We hire out site equipment to fit-out, ceiling and electrical contractors, whose people work overhead for whole shifts.
We want an unpowered, body-worn exoskeleton that supports both arms and takes their weight off the shoulders.

1. We expect to buy 200 units a year.
2. Support must peak at 8.3 N m at each shoulder, which is 41 N at the upper arm, with the arm about level. A hanging arm must not be lifted. The wearer must be able to turn the peak down to 4 N m or less.
3. It must follow the upper arm from hanging to 140 degrees, and let the wearer bend, turn and walk.
4. The whole unit may weigh no more than 3 kg.
5. One stock size must close on hip girths from 870 to 1,030 mm, give 100 mm of back-length adjustment, and take upper arms up to 90 mm across. Wearers set back length and support by hand; our hire desk may set the rest with a key.
6. Set to its shortest, it must stand in our crates, which are 750 mm high inside.
7. Allow for 2,000 arm lifts a shift, and 200 shifts before a working part wears out. Our technicians must be able to replace that part with hand tools.
8. The arm supports must hold still against their full force while the unit is put on or taken off. One that is let go empty must be slowed and must not damage itself. Moving parts must not catch fingers or hair.
9. Units meet rain, plaster dust, sweat and rough handling. Padding must come off for washing between hires.
10. The maker will be a small specialist in safety and orthopaedic equipment, with a machine shop, welding, sheet-metal work and a sewing room. It has regular suppliers for castings, composites, mouldings, printed parts, springs, foam, textiles and finishing.

# The design

**What the wearer's body has to carry**

1. *Loads.* 8.3 N m over a 200 mm arm link gives the 41 N asked for. The shoulder hinge stands 54 mm ahead of its support, so a level arm also tips that support forward with 41 N × 254 mm = 10.4 N m. With about 8 N of hardware, each hip takes about 50 N.

2. *Two struts on a hip belt.* One post up the spine would take the whole tipping moment, plus 41 N × 155 mm = 6.4 N m sideways when only one arm is loaded. A strut beside each hip carries its arm's weight mainly along its length. The cloth harness only steadies it: an elastic cross strap at each strut's top needs about 10.4 N m / 0.41 m = 25 N of rearward pull.

**Lift at level, none when hanging**

3. *A damped gas spring on a short crank.* It pushes down from a pin 114 mm above the hinge on to an anchor in the link's hub. With the link level and the anchor at 18 mm, 459 N × 18 mm = 8.3 N m. The crank is set 10 degrees off the link, so lift is nil at 10 degrees, and below that the link rests past centre on a buffer. A steel coil of the same 3 N/mm and 400 N would need 133 mm of preload in a 132 mm space, and would release undamped.

4. *Support set by crank radius.* A thumb wheel on an M6 screw moves the anchor from 18 to 7 mm in 11 turns, which lowers the peak to 457 N × 7 mm = 3.2 N m. Changing the spring's preload instead would mean turning a screw against 400 N. With the link parked level, the spring presses almost square to this screw and puts at most 52 N along it.

5. *Spring length.* It works between 96 and 129.2 mm. Its own limits are 92 and 132 mm, ±2 mm, so it never bottoms.

6. *The hinge.* Two 2 mm aluminium cheeks hold the link on separate 8 mm studs, which leaves the middle free for the anchor. The cuff sits 78 mm to one side, which adds 3.2 N m of twist. The worse bush sees (250 + 180) N / (8 × 4.5 mm²) = 12 MPa; PTFE on bronze is good for 140.

**Putting it on without a fight**

7. *A key in the hub.* A lever sets a 5 mm key into one of three notches: stowed, 39 degrees for putting on, and level. It carries 8.3 N m / 24.5 mm = 340 N, or 17 MPa in shear. A hook at the cuff would put the hand in the link's path. Here a button on the cover's side must be pressed 3 mm and then slid 17 mm, and it latches at both ends.

8. *Closed shoulder.* A soft cover encloses spring, lever and cheeks. The 22 mm hub runs in its 25 mm slot, and two cloth lips close the slot above.

**One frame for every hirer**

9. *Telescopic struts.* A one-piece strut would hold the hinge at one height, whatever the length of the wearer's back. A 23 × 1 mm tube slides in a 32 × 0.8 mm tube over 120 mm, in 10 mm steps. A sprung plunger drops into the next hole by itself, where a friction clamp relies on the hirer to tighten it. With the cuff's offset, the outer tube sees 41 N × 266 mm / 597 mm³ = 18 MPa. The same tubes in steel would add about 0.4 kg to the unit, so they are 7075 aluminium.

10. *Sliding belt frame.* Separate belt sizes would split the hire stock. Each side's two 6 mm rails slide 30 mm in sleeves across the back, which takes the gap between hip pads from 352 to 292 mm. Set screws lock them in closed metal eyes, so the nylon plates don't carry the clamping force. The hip carriers slide 15 mm back and 40 mm forward.

11. *Hips that give way.* A 14 mm stainless ball in an acetal cup lets the strut tilt about 24 degrees and turn. A rigid bracket would let a deep stoop lever the ball out of its seat. The bracket therefore turns on a pivot held by a 180 N wave washer, which slips at about 2 × 180 N × 0.3 × 11 mm = 1.2 N m.

12. *Cuffs.* An open trough of 60 mm radius with an 8 mm pad leaves 104 mm for the arm. It tilts 40 degrees each way. An elastic loop holds it while the strap is done up; there are no other lines or cables.

**Making 200 a year**

- Brackets, links and clamps are milled; pins, ball parts and guides are turned. None needs its own tooling.
- Cheeks are milled from sheet and park levers laser-cut, both with reamed holes. A laser can leave fine cracks in the cheeks' 7075.
- Belt plates, carriers, foot collars and lock housings are powder-printed PA12. Bores that must run true are built upright or reamed.
- The cuff shell is moulded in PA6-GF30, because its 2.5 mm wall takes the strap's pull and knocks. It has 1 degree of draft and one slide, for the pivot boss.
- Covers are hot-pressed foam with 1.5 degrees of draft, parting at the seam. Flat pads are die-cut, hip pads are foamed in a mould, and cloth is laser- or hot-cut.
- Gas springs, bushes, thrust bearings, buckles and screws are bought.

**Assembly and service**

1. Lay the clamps in the side plates, and bond the belt plates on the sleeves. Fit pivot, washer and bracket to each carrier. Push in the rails, slide on the carriers and bond the hip plates.
2. Sew on lumbar panel and belt.
3. Build each inner tube with its ball and cap, set the ball in its cup, and lock the cap in the bracket with two cross screws.
4. Build the outer tube, cheeks, link and spring. Lower it over the inner tube and close the lock housing.
5. Add cuffs, covers and harness.
6. To change a gas spring, open the cover, remove the limit screw and run the anchor out to 24 mm. On its upper buffer the link then spans 134.4 mm, longer than any spring within tolerance, so the top pin slips out unloaded.

**Check against the brief**

- Volume: suits these processes; not costed.
- Support: 8.3 N m at the hinge by calculation, adjustable to 3.2, and none on a hanging arm. Friction and the weight of link and cuff come off it, so the 41 N at the arm is missed. The gas spring must have more force, by as much as a test shows to be lost, and so a thicker rod with a wider slot in the hub, as 6 mm rods are commonly sold for 400 N at most. Key, buffers and cheeks then carry more too, and must be calculated afresh.
- Arm travel: to be tested on wearers. The link moves through 155 degrees, but its hinge stands higher than most shoulders.
- Bending and turning: to be tested. In the lowest height hole the lock housing is estimated to meet the carrier at 7 degrees of inward tilt, and sooner with the strut turned out. How far strides and stoops tilt it must be worked out, and the housing's inner side and rear seam, with its lower screw, reshaped to clear.
- Mass: estimated at 2.15 to 2.5 kg against 3, or 2.28 to 2.63 kg with stainless rails and sleeves of the present sizes; to be weighed.
- Hip girth: estimated at 780 to 1,150 mm; to be tested.
- Back-length adjustment: met, 120 mm against 100, though the range must start lower, as below. Arm width: met, 104 mm against 90.
- Setting by hand: height met, as each knob is pulled 2.8 mm against about 6 N; the wheel's effort is to be tested.
- Crate: met, 650 mm against 750.
- Life: met for the gas spring on its rating, 500,000 strokes / 2,000 = 250 shifts against 200, which the stronger spring must match; bushes, lips and buffers are to be tested. Hand-tool replacement of the spring: to be tested, as the longest spring within tolerance has only 0.4 mm to spare; if it binds, a closer length tolerance must be ordered. How to change the pressed-in bushes and sewn-on lips is still to be settled.
- Holding still: to be tested. The key's shear is low, but it also bends between hub and cheek, and that stress must be worked out first.
- Empty release: to be tested. The upper buffer may see 2.4 J and 860 N, which brings the cheeks to an estimated 222 MPa. 6061-T6 yields at 240 MPa, only 1.08 times that stress, so the cheeks are cut from 7075-T6 sheet, which yields at about 470 MPa, 2.1 times that stress. Every spring's damping must be checked on arrival.
- Fingers and hair: to be tested above the hub. Missed below it, as the slot is open there while the arm is raised, and the link comes down on the lower buffer, so a guard must be added.
- Rain, dust and sweat: to be tested. Rough handling: missed as drawn, as the rails are estimated to bend; they and their sleeves must change, as below.
- Washable padding: met. Lumbar, hip, cuff, back and shoulder pads are all held by hook-and-loop tape and come off; glue would keep the back and shoulder pads out of the wash.

**Weak spots I must correct**

- The hinge stands 461 to 581 mm above the belt's centre, while a median man's shoulder is about 380 mm above it. As sized, the frame suits long backs or a low belt. At the lowest setting 151 mm inside the outer tube is unused, so about 80 mm could come off it, with the harness recut to match. More than that must come off, as 461 − 80 = 381 mm only just reaches the median man; how much has to be worked out from the shortest wearers and the cuff's room above the lock housing.
- At full height the strut's guides are only 39 mm apart between centres, so it is loosest there. The play at the hinge must be calculated, and the inner tube lengthened if it is too much.
- About 35 N sideways at the strut's head, against the ball's stop and with the hip plate unsupported, is estimated to bend the rails. For rough handling both they and their sleeves must be of hard-drawn stainless tube, its diameters and walls worked out from a sideways knock, as stronger rails alone would only shift the bend to the sleeves' 0.4 mm walls. At the present sizes that adds about 0.13 kg.

To the buyer: the model that follows doesn't yet have the stronger springs, rails and sleeves, the shorter struts, the slot guards or the reshaped lock housings. All six hold up its release.

design.py (build123d, millimetres) builds the pieces and their assembly, and ends with product, the parts list, where each made piece names the folder of its shop programs. Its other words: bodies: what moves as one, the first standing still; joins: how the copies of a body hold; joints: a tree, each at 0 in the pose drawn; stops: copies that meet at the end of a range; loops: pins that close a linkage; couples: gears, screws, belts and cables; springs: their two ends; cables: drawn only; order: each copy with the way it comes from, and how far; show: about six seconds of the product at work; stands: false if it is held, hung or bolted down; mounted: what a wall, door or bench holds; slings: cloth or cord fast to two bodies; bends: pressed aside as the other moves; carries: the load of its use; yearly: how many are made in a year; spec: the ratings, loads, sizes and flows of such a product; tools: tool points with their payload. Part 1 of 4:

FILE: design.py
"""Passive arm-support shoulder exoskeleton: two sprung struts on a hip belt, with a cloth harness."""

from collections import namedtuple
from functools import cache
from math import acos, asin, atan2, cos, degrees, hypot, radians, sin, tan

from build123d import *


# ---------------------------------------------------------------- sizes
EDGE = 0.3  # chamfer on turned rings
DOWEL_GRIP, BOND_PLAY = 0.03, 0.25  # holes for m6 dowels are reamed so much under; bonded seats have so much play

# Belt. The wearer faces +y
BELT_Z = 56
BELT_HEIGHT, BELT_T, BELT_WING = 82, 2, 52
BELT_BACK, BELT_SIDE, BACK_HALF = -106.5, 196, 103.5
BELT_TAPER, WING_FROM, WING_BEND, WING_R, WING_TIP, WAIST_R, WAIST_TAIL = 72, 100, 36, 50, 10, 30, 60  # it closes on a girth of 780 to 1150
LUMBAR_HEIGHT, LUMBAR_T, LUMBAR_BEND, LUMBAR_END = 112, 2, 14, 18
LUMBAR_PAD_T, LUMBAR_PAD_WRAP = 10, 64
RAIL_D, RAIL_WALL, RAIL_PITCH, RAIL_BORE, RAIL_SOCKET = 6, 1.2, 93.5, 6.5, 10.5
SLEEVE_D, SLEEVE_WALL, SLEEVE_HOLE, WIDTH_TRAVEL, WIDTH_SCREW_X = 7, 0.4, 3.4, 30, 70  # each side's rails slide into the sleeves: 352 to 292 between the hip pads
CLAMP_D, CLAMP_BORE, CLAMP_LENGTH, CLAMP_REACH, CLAMP_PLAY = 9, 7.1, 7, 8, 0.3
CENTRE_WAIST, CENTRE_HOOK, CENTRE_SLOT = 23, (10.5, 30), (44, 5)
CENTRE_WINDOW = ((7.5, 6), (18, 6), (18, 34.5), (5, 34.5), (5, 27), (7.5, 21))
SIDE_PLATE_WIDTH, SIDE_PLATE_HOOK, SIDE_SLOT, SIDE_SLOT_X = 50, (17, 29), (42, 2.5), (14.5, 40)
SIDE_WINDOW = ((20, 3), (34, 3), (34, 28), (24, 35), (9, 35), (9, 25), (20, 25))
RAIL_BACK, RAIL_SIDE, RAIL_R, RAIL_END = -115, 203.5, 85, 66
PLATE_T, PLATE_FACE, PLATE_EDGE, PLATE_WINDOW_R, SIDE_PLATE_X = 3, 3.5, 0.6, 3.5, 63
HOOK_D, CLIP_BORE, CLIP_MOUTH, HOOK_RIB = 11, SLEEVE_D + 0.25, 5.8, (39.5, 2.5, 2)
HIP_PLATE_T, HIP_PLATE_HEIGHT, HIP_PLATE_REAR, HIP_PLATE_CORNERS = 3, 112, -9, (24, 5)
HIP_WINDOW, HIP_WINDOW_Y, HIP_WINDOW_PITCH, HIP_ARM = (44, 30, 10), 26, 40, 9
HIP_PAD, HIP_PAD_RISE, HIP_PAD_CORNER, HIP_PAD_EDGE, FOAM_DRAFT = (74, 108, 15), 6, 30, 12, 1.5
CARRIER_LENGTH, CARRIER_FACE, HIP_RANGE = 28, 208.5, (-15, 40)
CARRIER_BACK, CARRIER_NECK, CARRIER_WINDOW, CARRIER_WINDOW_PITCH = 4, 36, (18, 12), 56
CARRIER_SKID = (7.2, 2.5, 76)  # depth behind the rails, width and height
CARRIER_SEAM, CARRIER_SEAM_PITCH = 0.8, 62
CARRIER_SCREW_LEAN, CARRIER_BOSS, CARRIER_INSERT, CARRIER_SCREW_LENGTH = 35, (8, 8.5), 4, 5

# Hip joint
STRUT_X, SWIVEL = 232.5, 15
BRACKET_TOP, BRACKET_HEIGHT, BRACKET_DEPTH, BRACKET_NOSE, BRACKET_R = 72, 32, 30, 17, 12
BRACKET_ROOT = STRUT_X - CARRIER_FACE
BRACKET_NOSE_HEIGHT, BRACKET_HEEL, BRACKET_BLENDS = 21, 7, (20, 4, 1.5)
BRACKET_SCREWS = ((9, 66), (20, BELT_Z))  # inward from the strut, height
BRACKET_COUNTERBORE, BRACKET_CLEAR, BRACKET_EDGE = (6, 3.5), (3.4, 23), 1
FRONT_SCREW_SEAT, FRONT_SCREW_CLEAR, FRONT_SCREW_TAPPED, FRONT_SCREW_DRILLED = 6.4, 22.6, 27.2, 28.7  # depths of the cap's second screw
TENON_D, TENON_PLAY, TENON_LENGTH, TENON_SEAT, TENON_LEAD, TENON_HOLE = 14, 0.04, 9.5, 10, 0.4, 3.1
PIVOT_D, PIVOT_PLAY, PIVOT_FLANGE, PIVOT_POCKET = 16, 0.06, (22.5, 1), (11, 10)
PIVOT_WASHER, PIVOT_GAP = (22, 16.3, 0.3, 4), 1.8  # the nested wave washer's diameters, strip and turns, and its fitted height, at which it presses with 180 N
BALL_Z, BALL_D, BALL_NECK, BALL_PLAY, BALL_TILT = 62, 14, 7, 0.1, 25
BELTWARD, SWIVEL_IN, SWIVEL_OUT = 13, 45, 75  # tilt toward the belt, and turn about the strut
SOCKET_D, CUP_HEIGHT, CUP_HOLE, CAP_HEIGHT, CAP_GROOVE = 20, 9, 5, 7.5, 3.1
STUD_COLLAR, STUD_FLAT, STUD_KEY, STUD_THREAD = (10, 2.5), 0.7, (4, 3.5), 15
FOOT_Z, FOOT_HEIGHT, FOOT_D, FOOT_FLOOR = 76, 25, 28, 5
FOOT_SKIRT, FOOT_RIB, FOOT_SLOT, FOOT_SLOT_Z, BRACKET_WELL = (15.5, 3), (15, 8), (17, 4.5), (9.5, 18), (26, 2.5)
FOOT_SLOT_TURN, FOOT_TURN, FOOT_INSERT, COLLAR_SCREW = 64, 40, 3, 4
PLUG_FLANGE, PLUG_LENGTH, PLUG_POCKET, PLUG_RUNOUT = 1.5, 14, (17, 5.5), (6.4, 2.5)

# Strut
INNER_D, INNER_WALL, INNER_TOP = 23, 1, 288
INNER_Z = FOOT_Z + FOOT_FLOOR + PLUG_FLANGE
OUTER_D, OUTER_WALL, OUTER_Z, OUTER_TOP = 32, 0.8, 147, 494
INNER_BORE, OUTER_BORE = INNER_D - 2 * INNER_WALL, OUTER_D - 2 * OUTER_WALL
HEIGHT_RANGE, HEIGHT_STEP, HEIGHT_HOLE = (-20, 100), 10, 4.5
KEY_Z, KEY_D, KEY_HOLE, KEY_WAY, KEY_LENGTH, KEY_TIP = 156, 4, 4.1, 4.3, 10, 9
GUIDE_PLAY, TUBE_PLAY = 0.2, 0.4  # on the inner tube, and in the outer tube's drawn bore
GUIDE_HEAD, GUIDE_HOLE, GUIDE_SPIGOT, GUIDE_SLEEVE, GUIDE_FLANGE = 10, 16, 12, 16, 2
GUIDE_PIN_D, GUIDE_PIN_LENGTH, GUIDE_PIN_DROP = 3, 24, 6
HOUSING_Z, HOUSING_TOP, HOUSING_D, HOUSING_WAIST, HOUSING_SEAM = 122, 183, 36, 29, 0.4
HOUSING_FINS, HOUSING_FIN, HOUSING_RIB_WIDTH, HOUSING_FLANGE, HOUSING_BOSS, HOUSING_RIB_FROM = (-50, 0, 50), 3, 14, 3.5, (9.5, 5.5), (1, 22)
HOUSING_RIB, HOUSING_SCREW_Y, HOUSING_SCREW_Z, HOUSING_SEAT = 21, 21.5, (131, 172), 2.5
KNOB_Z, KNOB_D, KNOB_LENGTH, KNOB_NECK, KNOB_X, KNOB_BOSS = 134, 26, 12, (11, 4), 23.5, 14
HOUSING_STUD, HOUSING_STUD_Z = (5, 1), (153.5, 168)
HOUSING_CHEEK, HOUSING_GRIP, HOUSING_PAD, HOUSING_SWELL = 7, (15, 3.5, 16), (14, 18.5), (22, 18)  # the outer half's slotted fins, the inner half's round pad, and the swell under the knob
KNOB_FLUTE, KNOB_FLUTE_AT, KNOB_LOBES, KNOB_DISH, KNOB_THREAD, KNOB_DRILLED = 7, 16, 4, (20, 1.2), 10, 13
PLUNGER_D, PLUNGER_TIP, PLUNGER_COLLAR, PLUNGER_THREAD, PLUNGER_STROKE, PLUNGER_PLAY = 4, 9.5, (8, 12.1, 14.6), 8.5, 2.8, 0.3  # from the strut's axis
PLUNGER_STEM, PLUNGER_RELIEF = 5, (3, 1.5)  # the stem ends in the shoulder that the knob is tightened on
LOCK_SPRING_D, LOCK_SPRING_WIRE, LOCK_SPRING_COILS, LOCK_SPRING_FREE, LOCK_SPRING_FITTED = 6.5, 0.5, 3, 11, 7.1
RING_D, RING_BORE, RING_SLIT = 37, OUTER_D + 0.06, 1
COLLAR_Z, COLLAR_HEIGHT, COLLAR_LUG, COLLAR_BLEND = 219, 34, (21.5, 8), 7
COLLAR_WINDOW, COLLAR_WINDOW_PITCH, COLLAR_WINDOW_R = (10.5, 11.5), (17.5, 15), 2.5
CLIP_Z, CLIP_HEIGHT, CLIP_TURN, CLIP_LUG, CLIP_BLEND = 472.5, 25, 10, (25, 9), 5.5
CLIP_JAW, CLIP_TAPPED, CLIP_DRILLED, RING_RIB = 6.5, 4.3, 5.7, (19.5, 10)  # the rear jaw and its blind threads, from the slit; the rib on the outer side of both rings
CLIP_SLOT, CLIP_SLOT_PITCH, CLIP_SCREW_X, CLIP_SCREW_PITCH, CLIP_CLEAR, CLIP_SPOT = (25, 5), 10, 21.5, 13, 2.9, 5

# Shoulder hinge, under the cover. Places on it are given from the hinge, forward and up
HINGE_Y, HINGE_Z, PIN_D, PIN_PLAY = 54, 537, 8, 0.03
HEAD_SPIGOT, HEAD_BORE, HEAD_FLANGE, HEAD_TONGUE, HEAD_WINDOW, HEAD_SCREW, HEAD_SCREW_Z = 25, (27, 23), 2, (10, 35), 14, (5, 10), (502, 526)
CHEEK_T, CHEEK_GAP, CHEEK_CORNER = 2, 24.2, 6
CHEEK_SIDE = ((-60, -41), (-28, -41), (-10, -18), (-1, 20), (30, 95), (4, 123), (-8, 121), (-16, 64), (-41, 64), (-41, 45), (-26, 43), (-28, 28), (-60, -4))
CHEEK_SLOT, CHEEK_WINDOW, CHEEK_ARC, CHEEK_ACCESS = ((-1, 69), (3, 81), 13), ((-43, -23), 12), (16.5, 11, 80), 7
BUSH_D, BUSH_LENGTH, BUSH_FLANGE = 10, 5.5, (15, 1)  # wrapped flanged bushes 8 x 10, ISO 3547, good for 140 MPa: 12 at the shoulder and 17 at the cuff
STUD_D, STUD_JOURNAL, STUD_TAIL, STUD_SOCKET = 6, 5.4, 4.5, (3, 2.5)
CROSS_D, CROSS_HEAD, CROSS_GROOVE, CROSS_TAIL = 6, (9, 1.5), (4, 0.75), 1.5  # the groove is for DIN 6799 size 4
BUFFER_D, BUFFER_LENGTH, BUFFER_REACH = 20, 23.8, (34, 94)  # the two buffers meet the link so far from the hinge
GAS_RISE, GAS_LENGTH, GAS_STROKE, GAS_FORCE = 114, 132, 40, (400, 520)  # the gas spring: eye to eye when out; newtons when out and when in
GAS_TOLERANCE, GAS_CYCLES = 2, 500000  # it works between 96 and 129.2, so one that is so much long or short meets neither of its ends
GAS_D, GAS_ROD, GAS_EYE, GAS_BODY, GAS_SPACER = 15, 6, (11, 6), (11, 79), (10, 6.2, 9)
PARK_ANGLE, PARK_R, PARK_ARM, PARK_THROW, PARK_KEY, PARK_NOTCH = 236, 24.5, 26, 16, (5, 14), 5.3
PARK_T, PARK_BOSS, PARK_BAR, PARK_SHIM = 3, 6.5, 8, (12, 6.4, 0.5)
CATCH_REACH, CATCH_ANGLE, CATCH_PLAY, CATCH_HOLE = 62, 72, 0.3, 4.05  # the park catch, from the lever's pivot; its play in the cheek, and its hole in the lever
CATCH_HEAD, CATCH_SHANK, CATCH_THREAD = (6, 3), (4, 6), (3, 4)  # a shoulder screw
BUTTON_D, BUTTON_HUB, BUTTON_DISH = 15, 5, (12, 1)

# Arm link
ELEVATION, LOWEST, LEVEL, HIGHEST = 39, 0, 90, 155
LINK_LENGTH, LINK_T, LINK_WIDTH, LINK_EYE, LINK_CHAMFER = 200, 16, 22, 15, 1
LINK_BLEND, EYE_RECESS, EYE_GROOVE = 7, (15.5, 2), (8, 1, 20)  # the groove's width, depth and run-out
GROOVE_WIDTH, GROOVE_FLOOR, GROOVES = 12, 1.5, ((62, 88), (100, 182))  # the land between them meets the upper buffer
HUB_R, HUB_T, HUB_POCKET_R, HUB_POCKETS, HUB_CORNER = 27, 22, 24, ((9.5, 16), (-10.5, 0)), 3.5
LEVER_BEND, NECK_WIDTH, NECK_LENGTH, NECK_END = 10, 28, 59, 82  # the spring's dead point is at an elevation of LEVER_BEND
ANCHOR, ANCHOR_LEAST, ANCHOR_MOST, ANCHOR_PIN = 15, 7, 18, (6, 12)  # crank radius: 3.2 N m at the least and 8.3 at the most
BLOCK_D, BLOCK_WIDTH, BLOCK_PLAY, BLOCK_NOSE, BLOCK_TAIL, BLOCK_FORK, BLOCK_THREAD = 14, 12.6, 0.1, 6, 47, (6.4, 6.3, 30), (26, 29.5)
LIMIT_SCREW, LIMIT_AT, LIMIT_SEAT, LIMIT_CLEAR = (3, 20), (-6.5, -10), (6, 2.5), (3.2, 16.2)
ROD_WAY, TICKS, TICK_DEPTH = 7, 5, 0.3
ROD_RELIEF, ROD_RELIEF_DEPTH = 8.5, 7.5  # behind the bore's axis, and below the hub's rim
SCREW_D, SCREW_PITCH, SCREW_HOLE, SCREW_LENGTH = 6, 1, 6.2, 40
WHEEL_D, WHEEL_WIDTH, WHEEL_FROM, WHEEL_PLAY, WHEEL_WINDOW, WHEEL_SEAT, WHEEL_SCREW = 20, 11, 44, 0.1, (22, 1.5), (9.5, 1.2), 6
THRUST_D, THRUST_T, THRUST_RACE, THRUST_SEAT = 12, 4.5, 1.3, (12.4, 3.5)  # thrust ball bearing F6-12M, and its recess in the wheel
FRICTION_RING = (6, 1.5)

# Cover
COVER_Z, COVER_HEIGHT, COVER_HALF, COVER_WALL, COVER_EDGE, COVER_DRAFT = 486, 181, 27, 4, 7, 1.5
COVER_SIDE = ((-35, 0), (24, 0), (72, 23), (89, 40), (89, 150), (76, COVER_HEIGHT), (47, COVER_HEIGHT), (-35, 50))
COVER_CORNER, COVER_SLOT, COVER_SLOT_FROM, COVER_SLOT_TOP = 9, 12.5, 27, 162
COVER_WINDOW = 17.5  # for the park button, in the half toward the wearer
COVER_BOSS, COVER_BOSS_AT = 14, ((-18, -14), (3, 96))
LIP_T, LIP_WIDTH, LIP_FROM, LIP_TO, LIP_SLIT = 1, 19.5, 72, 138, 0.4
BAND_WIDTH, BAND_T, BAND_START, BAND_END = 12, 3, 2, 58

# Cuff
CUFF_TILT, CUFF_SWING, CUFF_OFFSET = -4, 40, 78
SHELL_R, SHELL_WALL, SHELL_ROOT, SHELL_WIDTH, SHELL_END, SHELL_CORNER, DRAFT = 60, 2.5, 4, 70, 40, 22, 1
SHELL_TAPER, SHELL_TONGUE, CUFF_EYE_X, CUFF_EYE_D = 24, (48, 44, 4), 44.5, 2.4
SHELL_SLOT, SHELL_SLOT_X = (32, 2.5), 26
CUFF_BOSS_R, CUFF_HUB, CUFF_STOP_R, CUFF_STOP_D = 16, 17, 11, 4
EAR_T, EAR_STEM, EAR_HEAD, EAR_Y, EAR_SLOT = 3, 26, (41, 12), 25, 3
CUFF_STRAP_WIDTH, CUFF_STRAP_FOLD, CUFF_STRAP_NECK, CUFF_STRAP_WRAP = 30, 80, 5, (27.5, 55)  # WRAP: the angles round the trough between which it lies on the shell
CUFF_FACE, CUFF_TRACK, CUFF_RIB, CUFF_RIBS = CUFF_OFFSET - LINK_T / 2 - 1, 4.2, 2.2, (-90, -30, 30, 90)
AXLE_ROOT, AXLE_GRIP, AXLE_FLANGE, AXLE_THREAD, AXLE_DRILLED, AXLE_POCKET = (12, 8.7), 0.08, 14.5, 8.5, 11, (8, 6)
CUFF_WASHER, CUFF_SCREW = (12, 4.3, 1), (4, 0.7, 8)
BOW_WASHER, BOW_GAP = (15, 8.3), 0.6  # the spring washer's diameters, and its fitted height, at which it presses with 39 N
CUFF_PAD_T, CUFF_PAD_WIDTH, CUFF_PAD_SHIFT, CUFF_PAD_LEAD, CUFF_TONGUE, CUFF_TONGUE_BEND = 8, 83, 4.5, 16, 40, (5, 80)
CUFF_CORD_D, CUFF_EYE_PITCH = 1.6, 36
CUFF_CORD = ((-CUFF_EYE_X - 1, -44, 1), (-58, -22, 1), (-61.2, 0, 1.05), (-61.2, 45, 1.15), (-55, 92, 1.2), (-30, 117, 1.2),
             (0, 122, 1.1), (40, 106, 0.85), (70, 71, 0.55), (92, 32, 0.3), (109, -13, 0.05))  # across, forward, share of the eyes' spread

# Harness
WEBBING, WEBBING_T, WAIST_WEBBING, LAP = 25, 1, 38, 40
FACE_T, PAD_T = 1, 8
PANEL_Z, PANEL_FACE, PANEL_HALF, PANEL_CORNER, PANEL_HEM = 388, -105.5, (101, 110, 154), 30, 6
PANEL_BENDS, NECK_FLAT = ((44, 88), (46, 78)), 16  # angles and outer radii over the shoulder blades
SHOULDER_TOP, SHOULDER_SEAM, CHEST_Y, CHEST_R = 576, 6, 100, 80
SHOULDER_X, SHOULDER_WIDTH, SHOULDER_Z, SHOULDER_CORNER = 122, (64, 57), 309, 18
SHOULDER_BAND = (59, 26, 3)
CROSS_BAND = (212, 28)
BACK_STRAP_X, BACK_LOCK_Z, SIDE_LOCK_Z, CHEST_Z = 49.5, 277, 316.5, 399
LOCK_SIZE, LOCK_BARS, LOCK_TAB, BAR_D = (30, 37.5, 4.5), (13, 22.5), 29, 3
FIRST_BAR, LOCK_FLAP = 5.5, 50
BUCKLE_BAR = 1.1  # from the buckle's middle to each end bar, in webbing widths
SIDE_STRAP_LENGTH, SIDE_STRAP_SKEW, SIDE_STRAP_SHIFT = 265, 11, 0.7
SIDE_STRAP_BENDS = ((-214.5, -51, 8, -36.5), (-134, 102, 22, 52), (-80, -44, 22, 20))  # place, angle, radius, skew
SIDE_STRAP_TAIL = (58, 42, 42)  # folded in three, 150 in all, so that it lets out with the struts

# ---------------------------------------------------------------- worked out
BASE = (Align.CENTER, Align.CENTER, Align.MIN)
TOP = (Align.CENTER, Align.CENTER, Align.MAX)
RAIL_LEVELS = (-RAIL_PITCH / 2, RAIL_PITCH / 2)
BELT_INSIDE = BELT_BACK + BELT_T
HIP_PLATE_X = BELT_SIDE - BELT_T - HIP_PLATE_T
LEVER = Rot(-LEVER_BEND, 0, 0)


def swung(y, z, angle):
    """A place in the side view, turned about the hinge as the link rises."""
    return Vector(y, z).rotate(Axis.Z, angle)


def gas_line(elevation, anchor):
    """The gas spring from its top pin to the anchor: its length, and its lean from plumb."""
    line = swung(0, anchor, elevation - LEVER_BEND) - GAS_TOP
    return line.length, degrees(atan2(line.X, -line.Y))


HINGE, GAS_TOP = Vector(0, 0), Vector(0, GAS_RISE)
GAS_FITTED, GAS_LEAN = gas_line(ELEVATION, ANCHOR)
BUFFERS = [swung(-(NECK_WIDTH + BUFFER_D) / 2, -BUFFER_REACH[0], LOWEST - LEVER_BEND), swung((LINK_WIDTH + BUFFER_D) / 2, -BUFFER_REACH[1], HIGHEST)]
HEAD_SCREWS = [Vector(-HINGE_Y, z - HINGE_Z) for z in HEAD_SCREW_Z]
PARK_AT, PARK_PIVOT = swung(0, -PARK_R, PARK_ANGLE), swung(PARK_ARM, -PARK_R - 1, PARK_ANGLE)
CATCH_AT, CATCH_FREED = (PARK_PIVOT + swung(CATCH_REACH, 0, CATCH_ANGLE + throw) for throw in (0, PARK_THROW))
CATCH_STROKE = CATCH_SHANK[1] - PARK_T
CHEEK_FACE = CHEEK_GAP / 2 + CHEEK_T
PARK_FACE = CHEEK_FACE + PARK_SHIM[2] + PARK_T
BORE_END, HUB_CONE, ANCHOR_HOLE = BLOCK_TAIL - ANCHOR_LEAST + 0.3, HUB_R - LINK_CHAMFER - 0.1, ANCHOR_PIN[0] + PIN_PLAY
WHEEL_SCREW_Z, WHEEL_STACK = (THRUST_SEAT[1] + WHEEL_WIDTH - WHEEL_SEAT[1]) / 2, WHEEL_WIDTH - THRUST_SEAT[1] + THRUST_T
SLEEVE_HALF, RAIL_START = RAIL_SIDE - RAIL_R - WIDTH_TRAVEL, WIDTH_TRAVEL + 1
PIVOT_JOURNAL = CARRIER_FACE - RAIL_SIDE + CARRIER_BACK + PIVOT_GAP
WING_END = Vector(BELT_SIDE - BELT_T - WING_R, WING_FROM) + swung(WING_R + BELT_T, WING_TIP, WING_BEND)
WAIST_CORNER = WING_END + swung(-WAIST_R, 0, WING_BEND)
BELT_FRONT = WAIST_CORNER.Y + WAIST_R
HEIGHT_HOLES = [KNOB_Z - INNER_Z + rise for rise in range(HEIGHT_RANGE[0], HEIGHT_RANGE[1] + 1, HEIGHT_STEP)]
AXLE_SHOULDER = CUFF_OFFSET - LINK_T / 2 + EYE_RECESS[1] - BUSH_FLANGE[1] - CUFF_FACE
AXLE_END = AXLE_SHOULDER + LINK_T - 2 * (EYE_RECESS[1] - BUSH_FLANGE[1]) + BOW_GAP


# ---------------------------------------------------------------- helpers
def turned(*corners):
    """The half section of a turned piece, from (radius, z) corners."""
    with BuildSketch(Plane.XZ) as half:
        Polygon(*corners, align=None)
    return half.sketch


def ring_section(outside, bore, low, high, edge=EDGE):
    """The half section of a ring with its four edges broken."""
    r, b = outside / 2, bore / 2
    return turned((b + edge, low), (r - edge, low), (r, low + edge), (r, high - edge), (r - edge, high), (b + edge, high), (b, high - edge), (b, low + edge))


def tapped_section(d, pitch, tapped, drilled):
    """The half section of a blind tapped hole that runs along +z, as far as the drill's point."""
    core = (d - pitch) / 2
    return turned((0, 0), (d / 2, 0), (d / 2, tapped), (core, tapped), (core, drilled - core * tan(radians(31))), (0, drilled))


def tangent_point(corner, centre, radius, side):
    """Where a line from a corner touches a circle, on its left (1) or right (-1) side."""
    dx, dy = corner[0] - centre[0], corner[1] - centre[1]
    angle = atan2(dy, dx) - side * acos(radius / hypot(dx, dy))
    return centre[0] + radius * cos(angle), centre[1] + radius * sin(angle)


# Cloth is cut flat, lies along +y, and curls over rolled bends. A bend has the place of its middle, its angle (up is plus), its inner radius and its skew.
Bend = namedtuple("Bend", "y angle radius skew", defaults=[0])
Cloth = namedtuple("Cloth", "blank t bends base", defaults=[(), 0])


def k_factor(radius, t):
    return 0.38 if radius <= t else 0.43 if radius <= 3 * t else 0.5


def allowance(angle, radius, t):
    return radians(abs(angle)) * (radius + k_factor(radius, t) * t)


def laid_out(t, *steps, start=0):
    """The bends, and the end of the blank, for a run of flat lengths and (angle, radius) pairs."""
    y, bends = start, []
    for step in steps:
        length = allowance(*step, t) if isinstance(step, tuple) else step
        if isinstance(step, tuple):
            bends.append(Bend(y + length / 2, *step))
        y += length
    return bends, y


def both_ways(bends):
    return [bend._replace(y=-bend.y) for bend in reversed(bends)] + bends


def bend_line(bend, t, share):
    """The line across the flat blank, a share of the way through a bend."""
    return Location((0, bend.y, 0), (0, 0, bend.skew)) * Pos(0, (share - 0.5) * allowance(bend.angle, bend.radius, t))


def curled(bend, t, share):
    """How the blank at that line moves as the bend is made."""
    pivot = t + bend.radius if bend.angle > 0 else -bend.radius
    return bend_line(bend, t, 0) * Pos(0, 0, pivot) * Rot(bend.angle * share, 0, 0) * Pos(0, 0, -pivot) * bend_line(bend, t, share).inverse()


def flat_places(cloth):
    """The place of each flat between the bends, with the base flat lying still."""
    places = [Location()]
    for bend in cloth.bends:
        places.append(places[-1] * curled(bend, cloth.t, 1))
    back = places[sum(bend.y < cloth.base for bend in cloth.bends)].inverse()
    return [back * place for place in places]


def bend_solids(cloth, bend):
    """The cloth within one bend: revolved where its width is even, lofted where it changes."""
    shares, face, rows = [k / 8 for k in range(9)], cloth.blank.face(), []
    for share in shares:
        line = bend_line(bend, cloth.t, share)
        cuts = sorted(face.intersect(line * Edge.make_line((-999, 0), (999, 0))).edges(), key=lambda edge: edge.center().X)
        rows.append([sorted((line.inverse() * cut @ k).X for k in (0, 1)) for cut in cuts])
    for spans in zip(*rows):
        sections = [curled(bend, cloth.t, share) * bend_line(bend, cloth.t, share) * Wire.make_polygon([(a, 0, 0), (b, 0, 0), (b, 0, cloth.t), (a, 0, cloth.t)]) for share, (a, b) in zip(shares, spans)]
        if all(abs(a - spans[0][0]) + abs(b - spans[0][1]) < 1e-4 for a, b in spans):
            axis = Axis((0, 0, cloth.t + bend.radius if bend.angle > 0 else -bend.radius), (1 if bend.angle > 0 else -1, 0, 0))
            yield Solid.revolve(Face(sections[0]), abs(bend.angle), axis.located(bend_line(bend, cloth.t, 0)))
        else:
            yield Solid.make_loft(sections)


def folded(cloth):
    """The piece that a blank gives once it is curled."""
    places, rest, solids = flat_places(cloth), cloth.blank.faces(), []
    for bend, place in zip(cloth.bends, places):
        before, after = (Plane(bend_line(bend, cloth.t, share) * Rot(-90, 0, 0)) for share in (0, 1))
        solids += [place * Solid.extrude(face, (0, 0, cloth.t)) for face in split(rest, before, Keep.BOTTOM).faces()]
        solids += [place * solid for solid in bend_solids(cloth, bend)]
        rest = split(rest, after, Keep.TOP).faces()
    solids += [places[-1] * Solid.extrude(face, (0, 0, cloth.t)) for face in rest]
    with BuildPart() as piece:
        add(solids[0].fuse(*solids[1:], tol=1e-4) if cloth.bends else solids[0])
    return piece.part


def strip(width, start, end):
    with BuildSketch() as blank:
        with Locations((0, (start + end) / 2)):
            Rectangle(width, end - start)
    return blank.sketch


def pad(width, height, corner):
    with BuildSketch() as blank:
        RectangleRounded(width, height, corner)
    return blank.sketch


def looped_strap(width, length, tail, bends=(), skew=0):
    """Webbing that comes from -y, goes round a bar at y = 0, and lies back on itself; a tail of several lengths is folded to and fro."""
    close, reach, lean = radians(50), (BAR_D + WEBBING_T) / 2, radians(skew)
    slant = (reach * (1 + cos(close)) - WEBBING_T - 0.1 - 1.5 * WEBBING_T * (1 - cos(close))) / sin(close)
    folds = [step for k, run in enumerate(tail[1:]) for step in ((180 if k % 2 else -180, WEBBING_T), run)]
    loop, end = laid_out(WEBBING_T, (230, BAR_D / 2), slant, (-50, WEBBING_T), tail[0], *folds)
    crown = loop[0].y / cos(lean)
    loop = [bend._replace(y=bend.y / cos(lean), skew=skew) for bend in loop[:2]] + [bend._replace(y=crown + (bend.y - crown) / cos(2 * lean), skew=2 * skew) for bend in loop[2:]]
    with BuildSketch() as blank:
        edges = [[(x, -length), *[(x, crown + x * tan(lean))] * bool(skew), Vector(0, crown) + swung(x, end - crown, 2 * skew)] for x in (width / 2, -width / 2)]
        Polygon(*edges[0], *reversed(edges[1]), align=None)
    return Cloth(blank.sketch, WEBBING_T, [*bends, *loop], -5)


# ---------------------------------------------------------------- belt
def belt_cloth():
    rear_r, rear_y = BELT_SIDE - BACK_HALF, BELT_BACK + BELT_SIDE - BACK_HALF
    bends, end = laid_out(BELT_T, BACK_HALF, (90, rear_r - BELT_T), WING_FROM - rear_y, (WING_BEND, WING_R), WING_TIP)
    wing = bends[1].y - allowance(WING_BEND, WING_R, BELT_T) / 2 - 2
    taper = wing + 2 - WING_FROM + BELT_TAPER
    with BuildSketch() as blank:
        edge = [(BELT_WING / 2, -end), (BELT_WING / 2, -wing), (BELT_HEIGHT / 2, -taper), (BELT_HEIGHT / 2, taper), (BELT_WING / 2, wing), (BELT_WING / 2, end)]
        Polygon(*edge, *[(-x, y) for x, y in reversed(edge)], align=None)
        fillet([v for v in blank.vertices() if abs(v.Y) > wing + 1], 8)
        fillet([v for v in blank.vertices() if abs(abs(v.Y) - taper) < 0.1], 20)
    return Cloth(blank.sketch, BELT_T, both_ways(bends))


def make_belt():
    return folded(belt_cloth())


def lumbar_panel_cloth():
    bends, end = laid_out(LUMBAR_T, BACK_HALF, (LUMBAR_BEND, BELT_SIDE - BACK_HALF), LUMBAR_END)
    with BuildSketch() as blank:
        RectangleRounded(LUMBAR_HEIGHT, 2 * end, LUMBAR_END - 1)
        with GridLocations(RAIL_PITCH, 2 * WIDTH_SCREW_X, 2, 2):
            RectangleRounded(CLAMP_D + 1, CLAMP_LENGTH + 1, 1.5, mode=Mode.SUBTRACT)  # for the width clamps, under the lumbar pad
    return Cloth(blank.sketch, LUMBAR_T, both_ways(bends))


def make_lumbar_panel():
    return folded(lumbar_panel_cloth())


def lumbar_pad_cloth():
    """Lines the belt from hip to hip, and is higher over the spine."""
    bends, end = laid_out(LUMBAR_PAD_T, BACK_HALF, (LUMBAR_PAD_WRAP, BELT_SIDE - BACK_HALF - BELT_T - LUMBAR_PAD_T), 12)
    with BuildSketch() as blank:
        RectangleRounded(BELT_HEIGHT - 4, 2 * end, 10)
        RectangleRounded(LUMBAR_HEIGHT, 2 * BACK_HALF - 4, 12)
    return Cloth(blank.sketch, LUMBAR_PAD_T, both_ways(bends))


def make_lumbar_pad():
    return folded(lumbar_pad_cloth())


def make_hip_pad():
    with BuildPart() as cushion:
        extrude(pad(*HIP_PAD[:2], HIP_PAD_CORNER), HIP_PAD[2], taper=FOAM_DRAFT)
        fillet(cushion.edges().group_by(Axis.Z)[-1], HIP_PAD_EDGE)
    return cushion.part


def waist_strap_cloth():
    """From the buckle's bar round to the belt's wing, which it is sewn along."""
    bends, end = laid_out(WEBBING_T, WAIST_CORNER.X - round(BUCKLE_BAR * WAIST_WEBBING), (WING_BEND - 90, WAIST_R), WING_TIP, (2 - WING_BEND, WING_R + BELT_T), 1.5)
    return looped_strap(WAIST_WEBBING, end, [WAIST_TAIL], [bend._replace(y=-bend.y) for bend in reversed(bends)])


def make_waist_strap():
    return folded(waist_strap_cloth())


def make_rail():
    """One side's rail, from the hip plate round into its sleeve."""
    leg = RAIL_END - RAIL_BACK
    with BuildPart() as rail:
        with BuildLine() as path:
            FilletPolyline((RAIL_SIDE, leg), (RAIL_SIDE, 0), (RAIL_START, 0), radius=RAIL_R)
        with BuildSketch(Plane((RAIL_SIDE, leg, 0), z_dir=(0, -1, 0))):
            Circle(RAIL_D / 2)
            Circle(RAIL_D / 2 - RAIL_WALL, mode=Mode.SUBTRACT)
        sweep(path=path.line)
    return rail.part


def make_rail_sleeve():
    """The middle of a rail, between the side plates, whose hooks hide its ends."""
    with BuildPart() as sleeve:
        Cylinder(SLEEVE_D / 2, 2 * SLEEVE_HALF)
        Hole(SLEEVE_D / 2 - SLEEVE_WALL)
        with Locations(*[Plane.YZ.offset(SLEEVE_D / 2) * Pos(0, way * WIDTH_SCREW_X) for way in (-1, 1)]):
            Hole(SLEEVE_HOLE / 2, SLEEVE_D / 2)  # clear for the width screws
    return sleeve.part


def rail_hooks(start, end):
    """The two hooks of a belt plate, each with a rib along its mouth. The sleeves are pushed through them and bonded."""
    outer = HOOK_D / 2
    with BuildPart() as hooks:
        with BuildSketch(Plane.YZ.offset(start)):
            with Locations((RAIL_LEVELS[1], 0)):
                Circle(outer)
                with Locations((0, -PLATE_FACE - PLATE_T)):
                    Rectangle(HOOK_D, PLATE_FACE + PLATE_T, align=(Align.CENTER, Align.MIN))
                Circle(CLIP_BORE / 2, mode=Mode.SUBTRACT)
                Rectangle(outer + 1, CLIP_MOUTH, align=(Align.MAX, Align.CENTER), mode=Mode.SUBTRACT)
            with Locations((HOOK_RIB[0], -PLATE_FACE)):
                RectangleRounded(HOOK_RIB[1], 2 * HOOK_RIB[2], 1)
            mirror(about=Plane.YZ)
        extrude(amount=end - start)
    return hooks.part


def make_centre_plate():
    (inner, outer), high = CENTRE_HOOK, RAIL_LEVELS[1] + 3
    with BuildPart() as plate:
        with BuildSketch(Plane.XY.offset(-PLATE_FACE)) as web:
            edge = [(outer, -high), (outer, -39), (CENTRE_WAIST, -29), (CENTRE_WAIST, 29), (outer, 39), (outer, high)]
            Polygon(*edge, *[(-x, y) for x, y in reversed(edge)], align=None)
            fillet([v for v in web.vertices() if abs(v.Y) < 30], 12)
            with BuildSketch(mode=Mode.SUBTRACT) as window:
                Polygon(*CENTRE_WINDOW, align=None)
                fillet(window.vertices(), PLATE_WINDOW_R)
                mirror(about=Plane.XZ)
                mirror(about=Plane.YZ)
        extrude(amount=-PLATE_T)
        chamfer(plate.edges().group_by(Axis.Z)[-1], PLATE_EDGE)
        with BuildSketch(Plane.XY.offset(-PLATE_FACE)):  # rim of the webbing slot
            SlotOverall(CENTRE_SLOT[0] + 7, CENTRE_SLOT[1] + 7, rotation=90)
        extrude(amount=1)
        with BuildSketch():
            SlotOverall(*CENTRE_SLOT, rotation=90)
        extrude(amount=-PLATE_FACE - PLATE_T, mode=Mode.SUBTRACT)
        add(rail_hooks(inner, outer))
        add(rail_hooks(-outer, -inner))
    return plate.part


def make_side_plate():
    (crest, foot), high, shoulder = SIDE_PLATE_HOOK, RAIL_LEVELS[1] + HOOK_D / 2 + 0.5, 28
    with BuildSketch() as outline:
        edge = [(0, -high), (crest, -high), (SIDE_PLATE_WIDTH, -shoulder), (SIDE_PLATE_WIDTH, shoulder), (crest, high), (0, high), (0, 37), (4, shoulder), (4, -shoulder), (0, -37)]
        Polygon(*edge, align=None)
        fillet([v for v in outline.vertices() if abs(v.Y) < shoulder + 1], 8)
    with BuildPart() as plate:
        with BuildSketch(Plane.XY.offset(-PLATE_FACE)):
            add(outline.sketch)
            Rectangle(2 * SIDE_PLATE_WIDTH + 2, RAIL_PITCH + 6, mode=Mode.INTERSECT)
            with BuildSketch(mode=Mode.SUBTRACT) as window:
                Polygon(*SIDE_WINDOW, align=None)
                fillet(window.vertices(), PLATE_WINDOW_R)
                mirror(about=Plane.XZ)
        extrude(amount=-PLATE_T)
        chamfer(plate.edges().group_by(Axis.Z)[-1], PLATE_EDGE)
        with BuildSketch(Plane.XY.offset(-PLATE_FACE)):  # rim of the inner slot
            with Locations((SIDE_SLOT_X[0], 0)):
                RectangleRounded(SIDE_SLOT[1] + 6.5, SIDE_SLOT[0] + 6, 3)
        extrude(amount=1)
        with BuildSketch():
            with Locations(*[(x, 0) for x in SIDE_SLOT_X]):
                SlotOverall(*SIDE_SLOT, rotation=90)
        extrude(amount=-PLATE_FACE - PLATE_T, mode=Mode.SUBTRACT)
        add(rail_hooks(0, foot) & extrude(outline.sketch, HOOK_D, both=True, mode=Mode.PRIVATE))
        with BuildSketch(Plane.YZ.offset(WIDTH_SCREW_X - SIDE_PLATE_X)):  # pockets for the width clamps, open toward the wearer
            with Locations(*[Pos(z, 0) * Rot(0, 0, -90) for z in RAIL_LEVELS]):
                add(clamp_side(CLAMP_PLAY))
        extrude(amount=(CLAMP_LENGTH + CLAMP_PLAY) / 2, both=True, mode=Mode.SUBTRACT)
    return plate.part


def clamp_side(play=0):
    with BuildSketch() as side:
        Circle((CLAMP_D + play) / 2)
        Rectangle(CLAMP_REACH, CLAMP_D + play, align=(Align.MIN, Align.CENTER))
    return side.sketch


def make_width_clamp():
    """A closed eye round the sleeve. Its set screw presses the rail against the eye's far side, so that nylon and glue take none of that force."""
    with BuildPart() as clamp:
        extrude(clamp_side(), CLAMP_LENGTH / 2, both=True)
        Hole(CLAMP_BORE / 2)
        with Locations(Plane.YZ):
            Cylinder(1.5, CLAMP_REACH, align=BASE, mode=Mode.SUBTRACT)  # M3
    return clamp.part


def make_hip_plate():
    """Stiffens the belt over the hip, and holds the ends of both rails."""
    reach, start, front = RAIL_SIDE - HIP_PLATE_X, CARRIER_LENGTH / 2 + HIP_RANGE[1], RAIL_END + 2
    with BuildPart() as plate:
        with BuildSketch(Plane.YZ) as side:
            with Locations((HIP_PLATE_REAR, 0)):
                Rectangle(front + 2 - HIP_PLATE_REAR, HIP_PLATE_HEIGHT, align=(Align.MIN, Align.CENTER))
            fillet(side.vertices().group_by(Axis.X)[0], HIP_PLATE_CORNERS[0])
            fillet(side.vertices().group_by(Axis.X)[-1], HIP_PLATE_CORNERS[1])
            with Locations((HIP_WINDOW_Y, 0)), GridLocations(0, HIP_WINDOW_PITCH, 1, 2):
                RectangleRounded(*HIP_WINDOW, mode=Mode.SUBTRACT)
        extrude(amount=HIP_PLATE_T)
        with BuildSketch(Plane.XZ.offset(-start)):  # arms over the belt's edges, with the rail sockets
            with Locations((reach, RAIL_LEVELS[1])):
                Circle(RAIL_SOCKET / 2)
            with Locations((0, BELT_HEIGHT / 2 + 0.3)):
                Rectangle(reach, HIP_ARM, align=(Align.MIN, Align.MIN))
            mirror(about=Plane.XZ)
        extrude(amount=start - front)
        with Locations(*[Plane.XZ.offset(-start) * Pos(reach, z) for z in RAIL_LEVELS]):
            CounterSinkHole(RAIL_BORE / 2, RAIL_BORE / 2 + 0.5, RAIL_END - start, 90)
    return plate.part


CARRIER_SCREW = Pos(0, 0, RAIL_LEVELS[1]) * Rot(0, -CARRIER_SCREW_LEAN, 0)


def make_hip_carrier():
    """Slides on the rails' legs and carries the bracket on the hip pivot."""
    face, end = CARRIER_FACE - RAIL_SIDE, RAIL_LEVELS[1]
    with BuildPart() as carrier:
        with BuildSketch(Plane.XZ):
            edge = [(-CARRIER_BACK, end), (-CARRIER_BACK, -end), (0, -end), (1, -CARRIER_NECK), (face, -BRACKET_HEIGHT / 2), (face, BRACKET_HEIGHT / 2), (1, CARRIER_NECK), (0, end)]
            Polygon(*edge, align=None)
            with Locations(*[(0, z) for z in RAIL_LEVELS]):
                Circle(RAIL_SOCKET / 2)
        extrude(amount=CARRIER_LENGTH / 2, both=True)
        with BuildSketch(Plane.YZ):  # windows
            with GridLocations(0, CARRIER_WINDOW_PITCH, 1, 2):
                SlotOverall(*CARRIER_WINDOW, rotation=90)
        extrude(amount=face, both=True, mode=Mode.SUBTRACT)
        with Locations((-CARRIER_BACK, 0, 0)), GridLocations(0, CARRIER_LENGTH - CARRIER_SKID[1], 1, 2):  # skids toward the belt
            Box(CARRIER_SKID[0] - CARRIER_BACK, *CARRIER_SKID[1:], align=(Align.MAX, Align.CENTER, Align.CENTER))
        with GridLocations(0, CARRIER_LENGTH, 1, 2), Locations(*[(0, 0, way * CARRIER_SEAM_PITCH / 2) for way in (-1, 1)]):  # seams across its edges
            Box(2 * CARRIER_SKID[0], CARRIER_SEAM, CARRIER_SEAM, mode=Mode.SUBTRACT)
        with Locations(Plane.YZ.offset(face)):
            CounterSinkHole(PIVOT_D / 2, PIVOT_D / 2 + EDGE, face + CARRIER_BACK, 90)
        with Locations(CARRIER_SCREW):  # boss for the locking screw and its M3 heat-set insert
            Cylinder(CARRIER_BOSS[0] / 2, CARRIER_BOSS[1], align=BASE)
            with Locations((0, 0, CARRIER_BOSS[1])):
                CounterBoreHole(1.6, 2, CARRIER_INSERT, CARRIER_BOSS[1])
        with Locations(*[Plane.XZ.offset(way * CARRIER_LENGTH / 2) * Pos(0, z) * Rot(90 - 90 * way, 0, 0) for z in RAIL_LEVELS for way in (1, -1)]):
            CounterSinkHole(RAIL_BORE / 2, RAIL_BORE / 2 + 0.3, CARRIER_LENGTH, 90)
    return carrier.part


# ---------------------------------------------------------------- hip joint
def make_hip_pivot():
    """Fast in the bracket, it turns in the carrier against a wave washer, so that a stoop or a knock swings the bracket and doesn't prise the ball out."""
    r, tenon, (flange, thick), back = (PIVOT_D - PIVOT_PLAY) / 2, (TENON_D - TENON_PLAY) / 2, PIVOT_FLANGE, -PIVOT_JOURNAL - PIVOT_FLANGE[1]
    with BuildPart() as pivot:
        revolve(turned((0, back), (flange / 2 - EDGE, back), (flange / 2, back + EDGE), (flange / 2, back + thick), (r, back + thick), (r, 0), (tenon, 0), (tenon, TENON_LENGTH - 0.5), (tenon - 0.5, TENON_LENGTH), (0, TENON_LENGTH)))
        with Locations(Plane((0, 0, back), z_dir=(0, 0, -1))):
            Hole(PIVOT_POCKET[0] / 2, PIVOT_POCKET[1])
        with Locations(Plane.XZ * Pos(0, BRACKET_ROOT - BRACKET_SCREWS[1][0])):
            Hole(TENON_HOLE / 2)
    return pivot.part


def bracket_plan():
    with BuildSketch() as plan:
        with Locations((-BRACKET_ROOT, 0)):
            Rectangle(BRACKET_ROOT + BRACKET_NOSE, BRACKET_DEPTH, align=(Align.MIN, Align.CENTER))
        fillet(plan.vertices().group_by(Axis.X)[-1], BRACKET_R)
    return plan.sketch


def bracket_side():
    with BuildSketch() as side:
        Polygon((-BRACKET_ROOT, 0), (-BRACKET_ROOT, -BRACKET_HEIGHT), (-BRACKET_HEEL, -BRACKET_HEIGHT), (BRACKET_NOSE, -BRACKET_NOSE_HEIGHT), (BRACKET_NOSE, 0), align=None)
        fillet(side.vertices().group_by(Axis.Y)[0].sort_by(Axis.X)[-1], BRACKET_BLENDS[0])
        fillet(side.vertices().group_by(Axis.X)[-1].sort_by(Axis.Y)[0], BRACKET_BLENDS[1])
        fillet(side.vertices().group_by(Axis.X)[0].sort_by(Axis.Y)[0], BRACKET_BLENDS[2])
    return side.sketch


SOCKET_DEPTH = BRACKET_TOP - BALL_Z + CUP_HEIGHT

@cache
def make_hip_bracket_right():
    with BuildPart() as bracket:
        extrude(bracket_plan(), -BRACKET_HEIGHT)
        chamfer(bracket.edges().group_by(Axis.Z)[-1], BRACKET_EDGE)
        extrude(Plane.XZ * bracket_side(), BRACKET_DEPTH, both=True, mode=Mode.INTERSECT)
        CounterBoreHole(SOCKET_D / 2, BRACKET_WELL[0] / 2, BRACKET_WELL[1], SOCKET_DEPTH)
        with Locations(Plane((-BRACKET_ROOT, 0, BELT_Z - BRACKET_TOP), z_dir=(-1, 0, 0))):
            CounterSinkHole(TENON_D / 2, TENON_D / 2 + TENON_LEAD, TENON_SEAT, 90)
        with Locations(*[Plane.XZ.offset(BRACKET_DEPTH / 2) * Pos(-x, z - BRACKET_TOP) for x, z in BRACKET_SCREWS]):
            CounterBoreHole(BRACKET_CLEAR[0] / 2, BRACKET_COUNTERBORE[0] / 2, BRACKET_COUNTERBORE[1], BRACKET_CLEAR[1])
            Hole(1.5)  # M3
        with Locations(Plane((BRACKET_SCREWS[0][0], BRACKET_DEPTH / 2, BRACKET_SCREWS[0][1] - BRACKET_TOP), z_dir=(0, 1, 0))) as front:  # the cap's second screw
            CounterBoreHole(BRACKET_CLEAR[0] / 2, BRACKET_COUNTERBORE[0] / 2, FRONT_SCREW_SEAT, FRONT_SCREW_CLEAR)
        add(front.locations[0] * Rot(180, 0, 0) * revolve(tapped_section(3, 0.5, FRONT_SCREW_TAPPED, FRONT_SCREW_DRILLED), mode=Mode.PRIVATE), mode=Mode.SUBTRACT)  # M3
    return bracket.part


def make_hip_bracket_left():
    with BuildPart() as bracket:
        add(mirror(make_hip_bracket_right(), Plane.YZ, mode=Mode.PRIVATE))
    return bracket.part


SEAT_R, SOCKET_R = (BALL_D + BALL_PLAY) / 2, SOCKET_D / 2 - 0.03
CAP_GROOVE_Z = BRACKET_SCREWS[0][1] - BALL_Z
CAP_MOUTH = degrees(asin(BALL_NECK / BALL_D)) + BALL_TILT + 2


def make_ball_cup():
    with BuildPart() as cup:
        revolve(turned((0, -CUP_HEIGHT), (SOCKET_R - 0.5, -CUP_HEIGHT), (SOCKET_R, 0.5 - CUP_HEIGHT), (SOCKET_R, 0), (0, 0)))
        Sphere(SEAT_R, mode=Mode.SUBTRACT)
        Cylinder(CUP_HOLE / 2, CUP_HEIGHT, align=TOP, mode=Mode.SUBTRACT)  # grease pocket
    return cup.part


def make_ball_cap():
    """Keeps the ball in. Two screws of the bracket lie in its groove, one on each side."""
    lip = SEAT_R * sin(radians(CAP_MOUTH)), SEAT_R * cos(radians(CAP_MOUTH))
    mouth = lip[0] + (CAP_HEIGHT - lip[1]) * tan(radians(BALL_TILT))
    with BuildPart() as cap:
        revolve(turned((lip[0], 0), (SOCKET_R - 0.5, 0), (SOCKET_R, 0.5), (SOCKET_R, CAP_HEIGHT), (mouth, CAP_HEIGHT), lip))
        Sphere(SEAT_R, mode=Mode.SUBTRACT)
        with BuildSketch(Plane.XZ):
            with Locations((BRACKET_SCREWS[0][0], CAP_GROOVE_Z)):
                Circle(CAP_GROOVE / 2)
                Rectangle(SOCKET_R, CAP_GROOVE, align=(Align.MIN, Align.CENTER))
        revolve(mode=Mode.SUBTRACT)
    return cap.part


def make_ball_stud():
    seat, (collar, thick) = FOOT_Z - BALL_Z, STUD_COLLAR
    tip = seat + STUD_THREAD
    with BuildPart() as stud:
        revolve(turned((0, 0), (BALL_NECK / 2, 0), (BALL_NECK / 2, seat - thick - 1), (collar / 2, seat - thick), (collar / 2, seat), (3, seat), (3, tip - 0.7), (2.3, tip), (0, tip)))  # M6
        Sphere(BALL_D / 2)
        with Locations(Plane((0, 0, STUD_FLAT - BALL_D / 2), z_dir=(0, 0, -1))) as underside:
            Cylinder(BALL_D / 2, 1, align=BASE, mode=Mode.SUBTRACT)
            Hole(STUD_KEY[0] / 2 - 0.05, STUD_KEY[1] + 0.5)
        with BuildSketch(*underside.locations):  # for a 4 mm key
            RegularPolygon(STUD_KEY[0] / 2, 6, major_radius=False)
        extrude(amount=-STUD_KEY[1], mode=Mode.SUBTRACT)
    return stud.part


FOOT_SCREWS = [Rot(0, 0, 180) * Pos(0, 0, z) * Rot(0, 90, 0) for z in FOOT_SLOT_Z]


def make_foot_collar():
    """Its coned underside meets the bracket at the end of the ball's tilt. Its rib is on -x, with a pair of slots to each side."""
    slope, r, (skirt, drop) = tan(radians(BALL_TILT)), FOOT_D / 2, FOOT_SKIRT
    apex = (BRACKET_TOP - BALL_Z) / cos(radians(BALL_TILT)) + BALL_Z - FOOT_Z
    recess = STUD_COLLAR[0] / 2 + 0.3
    with BuildPart() as collar:
        revolve(turned((recess, -drop), (recess + 1, -drop), (skirt / 2, 1.2 - drop), (skirt / 2, apex + slope * skirt / 2), (r, apex + slope * r), (r, FOOT_HEIGHT - 0.6), (r - 0.6, FOOT_HEIGHT), (recess, FOOT_HEIGHT)))
        with Locations((0, 0, FOOT_FLOOR)):
            Box(*FOOT_RIB, FOOT_HEIGHT - FOOT_FLOOR - 1, align=(Align.MAX, Align.CENTER, Align.MIN))
        with Locations((0, 0, FOOT_HEIGHT)):
            CounterSinkHole(INNER_D / 2 + 0.15, INNER_D / 2 + 0.5, FOOT_HEIGHT - FOOT_FLOOR, 90)
        for way in (-1, 1):
            with BuildSketch(Plane.YZ.rotated((0, 0, 180 + way * FOOT_SLOT_TURN))):
                with Locations(*[(0, z) for z in FOOT_SLOT_Z]):
                    SlotOverall(*FOOT_SLOT)
            extrude(amount=FOOT_D, mode=Mode.SUBTRACT)
        with Locations(*FOOT_SCREWS):
            Cylinder(2, FOOT_D, align=BASE, mode=Mode.SUBTRACT)  # for the set screws' M3 heat-set inserts
    return collar.part


def make_foot_plug():
    """Its nose passes through the foot collar, so that the ball stud is tightened metal on metal."""
    r, flange, nose, top = (INNER_BORE - BOND_PLAY) / 2, INNER_D / 2 - 0.1, STUD_COLLAR[0] / 2, PLUG_FLANGE + PLUG_LENGTH
    with BuildPart() as plug:
        revolve(turned((3, -FOOT_FLOOR), (nose, -FOOT_FLOOR), (nose, 0), (flange, 0), (flange, PLUG_FLANGE), (r, PLUG_FLANGE), (r, top - 0.5), (r - 0.5, top), (3, top)))  # M6
        with Locations((0, 0, top)):
            Hole(PLUG_POCKET[0] / 2, PLUG_POCKET[1])
        with Locations((0, 0, -FOOT_FLOOR)):
            Cylinder(PLUG_RUNOUT[0] / 2, PLUG_RUNOUT[1], align=BASE, mode=Mode.SUBTRACT)
    return plug.part


# ---------------------------------------------------------------- strut
def key_slot():
    low, high = (KEY_Z - INNER_Z + rise for rise in HEIGHT_RANGE)
    with BuildSketch(Plane.YZ) as slot:
        SlotCenterPoint((0, (low + high) / 2), (0, high), KEY_WAY)
    return slot.sketch


def make_inner_tube():
    with BuildPart() as tube:
        with BuildSketch():
            Circle(INNER_D / 2)
            Circle(INNER_BORE / 2, mode=Mode.SUBTRACT)
        extrude(amount=INNER_TOP - INNER_Z)
        extrude(key_slot(), -INNER_D, mode=Mode.SUBTRACT)
        with Locations(*[Plane.YZ.offset(INNER_D / 2) * Pos(0, z) for z in HEIGHT_HOLES]):
            Hole(HEIGHT_HOLE / 2, INNER_D / 2)
        with Locations(Plane.YZ * Pos(0, INNER_TOP - INNER_Z - GUIDE_PIN_DROP)):
            Hole(GUIDE_PIN_D / 2)
    return tube.part


def make_outer_tube():
    with BuildPart() as tube:
        with BuildSketch():
            Circle(OUTER_D / 2)
            Circle(OUTER_BORE / 2, mode=Mode.SUBTRACT)
        extrude(amount=OUTER_TOP - OUTER_Z)
        with Locations(Plane((-OUTER_D / 2, 0, KEY_Z - OUTER_Z), z_dir=(-1, 0, 0))):
            Hole(KEY_HOLE / 2, KEY_D)
    return tube.part


def make_upper_guide():
    r, spigot, bore = (OUTER_BORE - TUBE_PLAY) / 2, INNER_BORE / 2 - 0.05, GUIDE_HOLE / 2
    with BuildPart() as guide:
        revolve(turned((bore, -GUIDE_SPIGOT), (spigot - 0.5, -GUIDE_SPIGOT), (spigot, 0.5 - GUIDE_SPIGOT), (spigot, 0), (r - 0.5, 0), (r, 0.5), (r, GUIDE_HEAD - 0.5), (r - 0.5, GUIDE_HEAD), (bore, GUIDE_HEAD)))
        with Locations(Plane.YZ * Pos(0, -GUIDE_PIN_DROP)):
            Hole(GUIDE_PIN_D / 2)
    return guide.part


def make_lower_guide():
    r, bore = (OUTER_BORE - TUBE_PLAY) / 2, (INNER_D + GUIDE_PLAY) / 2
    with BuildPart() as guide:
        revolve(turned((bore, -GUIDE_FLANGE), (OUTER_D / 2 - 0.1, -GUIDE_FLANGE), (OUTER_D / 2 - 0.1, 0), (r, 0), (r, GUIDE_SLEEVE - 0.5), (r - 0.5, GUIDE_SLEEVE), (bore + 0.5, GUIDE_SLEEVE), (bore, GUIDE_SLEEVE - 0.5)))
        with Locations(Plane((-OUTER_D / 2, 0, KEY_Z - OUTER_Z), z_dir=(-1, 0, 0))):
            Hole(KEY_WAY / 2, OUTER_D / 2)
    return guide.part


HOUSING_SCREWS = [(way * HOUSING_SCREW_Y, z - HOUSING_Z) for way in (-1, 1) for z in HOUSING_SCREW_Z]


def housing_half(rib, rib_from, fin):
    """One half of the lock housing, on the +x side of its seam. The halves meet below the outer tube, and grip it above."""
    top, ledge, r = HOUSING_TOP - HOUSING_Z, OUTER_Z - GUIDE_FLANGE - HOUSING_Z, HOUSING_D / 2
    with BuildPart() as half:
        revolve(turned((0, 0), (HOUSING_WAIST / 2, 0), (HOUSING_WAIST / 2, ledge - 6), (r, ledge - 2), (r, top - 0.8), (r - 0.8, top), (0, top)))
        with BuildSketch(Plane.YZ):  # flange along both seams
            with Locations((0, top / 2)):
                RectangleRounded(2 * HOUSING_SCREW_Y - 1, top, 2)
        extrude(amount=HOUSING_FLANGE)
        with BuildSketch(Plane.YZ):
            with Locations(*HOUSING_SCREWS):
                Circle(HOUSING_BOSS[0] / 2)
        extrude(amount=HOUSING_BOSS[1])
        with BuildSketch(Plane.XZ):  # broad rib down the side
            Polygon((10, rib_from), (r - 1, rib_from), (rib, rib_from + 3), (rib, top - 11), (r - 1, top - 6), (10, top - 6), align=None)
        extrude(amount=HOUSING_RIB_WIDTH / 2, both=True)
        for angle in HOUSING_FINS:  # a fin below and a rib above
            with BuildSketch(Plane.XZ.rotated((0, 0, angle))):
                Polygon((12, 1), (r - 1, 1), (r + 0.5, 4), (r + 0.5, ledge - 3), (r - 1, ledge), (12, ledge), align=None)
            extrude(amount=fin / 2, both=True)
            with BuildSketch(Plane.XZ.rotated((0, 0, angle))):
                Polygon((12, ledge + 5), (r - 1, ledge + 5), (r + 1.2, ledge + 8), (r + 1.2, top - 7), (r - 1, top - 4), (12, top - 4), align=None)
            extrude(amount=HOUSING_FIN / 2, both=True)
        Cylinder(INNER_D / 2 + 0.4, top, align=BASE, mode=Mode.SUBTRACT)
        with Locations((0, 0, ledge)):
            Cylinder(OUTER_D / 2, top, align=BASE, mode=Mode.SUBTRACT)
            Box(HOUSING_SEAM, 4 * r, top, align=BASE, mode=Mode.SUBTRACT)
        split(bisect_by=Plane.YZ, keep=Keep.TOP)
        with Locations(*[Plane.YZ * Pos(spot) for spot in HOUSING_SCREWS]):
            Cylinder(1.7, 2 * HOUSING_BOSS[1] + 2, mode=Mode.SUBTRACT)  # clear for M3
    return half.part


def make_lock_housing_outer():
    with BuildPart() as half:
        add(housing_half(HOUSING_RIB, HOUSING_RIB_FROM[0], HOUSING_CHEEK))
        for angle in HOUSING_FINS[::2]:  # a slot in each side fin
            with BuildSketch(Plane.YZ.rotated((0, 0, angle)).offset(HOUSING_GRIP[2])):
                with Locations((0, KNOB_Z - HOUSING_Z)):
                    SlotOverall(*HOUSING_GRIP[:2], rotation=90)
            extrude(amount=HOUSING_CHEEK, mode=Mode.SUBTRACT)
        with Locations(*[Plane.YZ.offset(HOUSING_SEAT) * Pos(spot) for spot in HOUSING_SCREWS]):
            Cylinder(3, 8, align=BASE, mode=Mode.SUBTRACT)  # for ISO 4762 M3 heads
        with Locations(Plane.YZ.offset(INNER_D / 2 + 1) * Pos(0, KNOB_Z - HOUSING_Z)):
            Cylinder(KNOB_BOSS / 2, KNOB_X - INNER_D / 2 - 1, align=BASE)
            Cone(HOUSING_SWELL[0] / 2, HOUSING_SWELL[1] / 2, HOUSING_RIB - INNER_D / 2 - 0.5, align=BASE)
        with Locations(*[Plane.YZ.offset(HOUSING_RIB) * Pos(0, z - HOUSING_Z) for z in HOUSING_STUD_Z]):  # round heads on the rib
            Cone(HOUSING_STUD[0] / 2, HOUSING_STUD[0] / 2 - 0.8, HOUSING_STUD[1], align=BASE)
        with Locations(Plane.YZ * Pos(0, KNOB_Z - HOUSING_Z)):  # for the plunger's collar, its spring and its stem
            for d, depth in ((PLUNGER_COLLAR[0] + PLUNGER_PLAY, PLUNGER_COLLAR[2] + PLUNGER_STROKE), (LOCK_SPRING_D + 0.5, PLUNGER_COLLAR[2] + LOCK_SPRING_FITTED), (PLUNGER_STEM + PLUNGER_PLAY, KNOB_X)):
                Cylinder(d / 2, depth, align=BASE, mode=Mode.SUBTRACT)
    return half.part
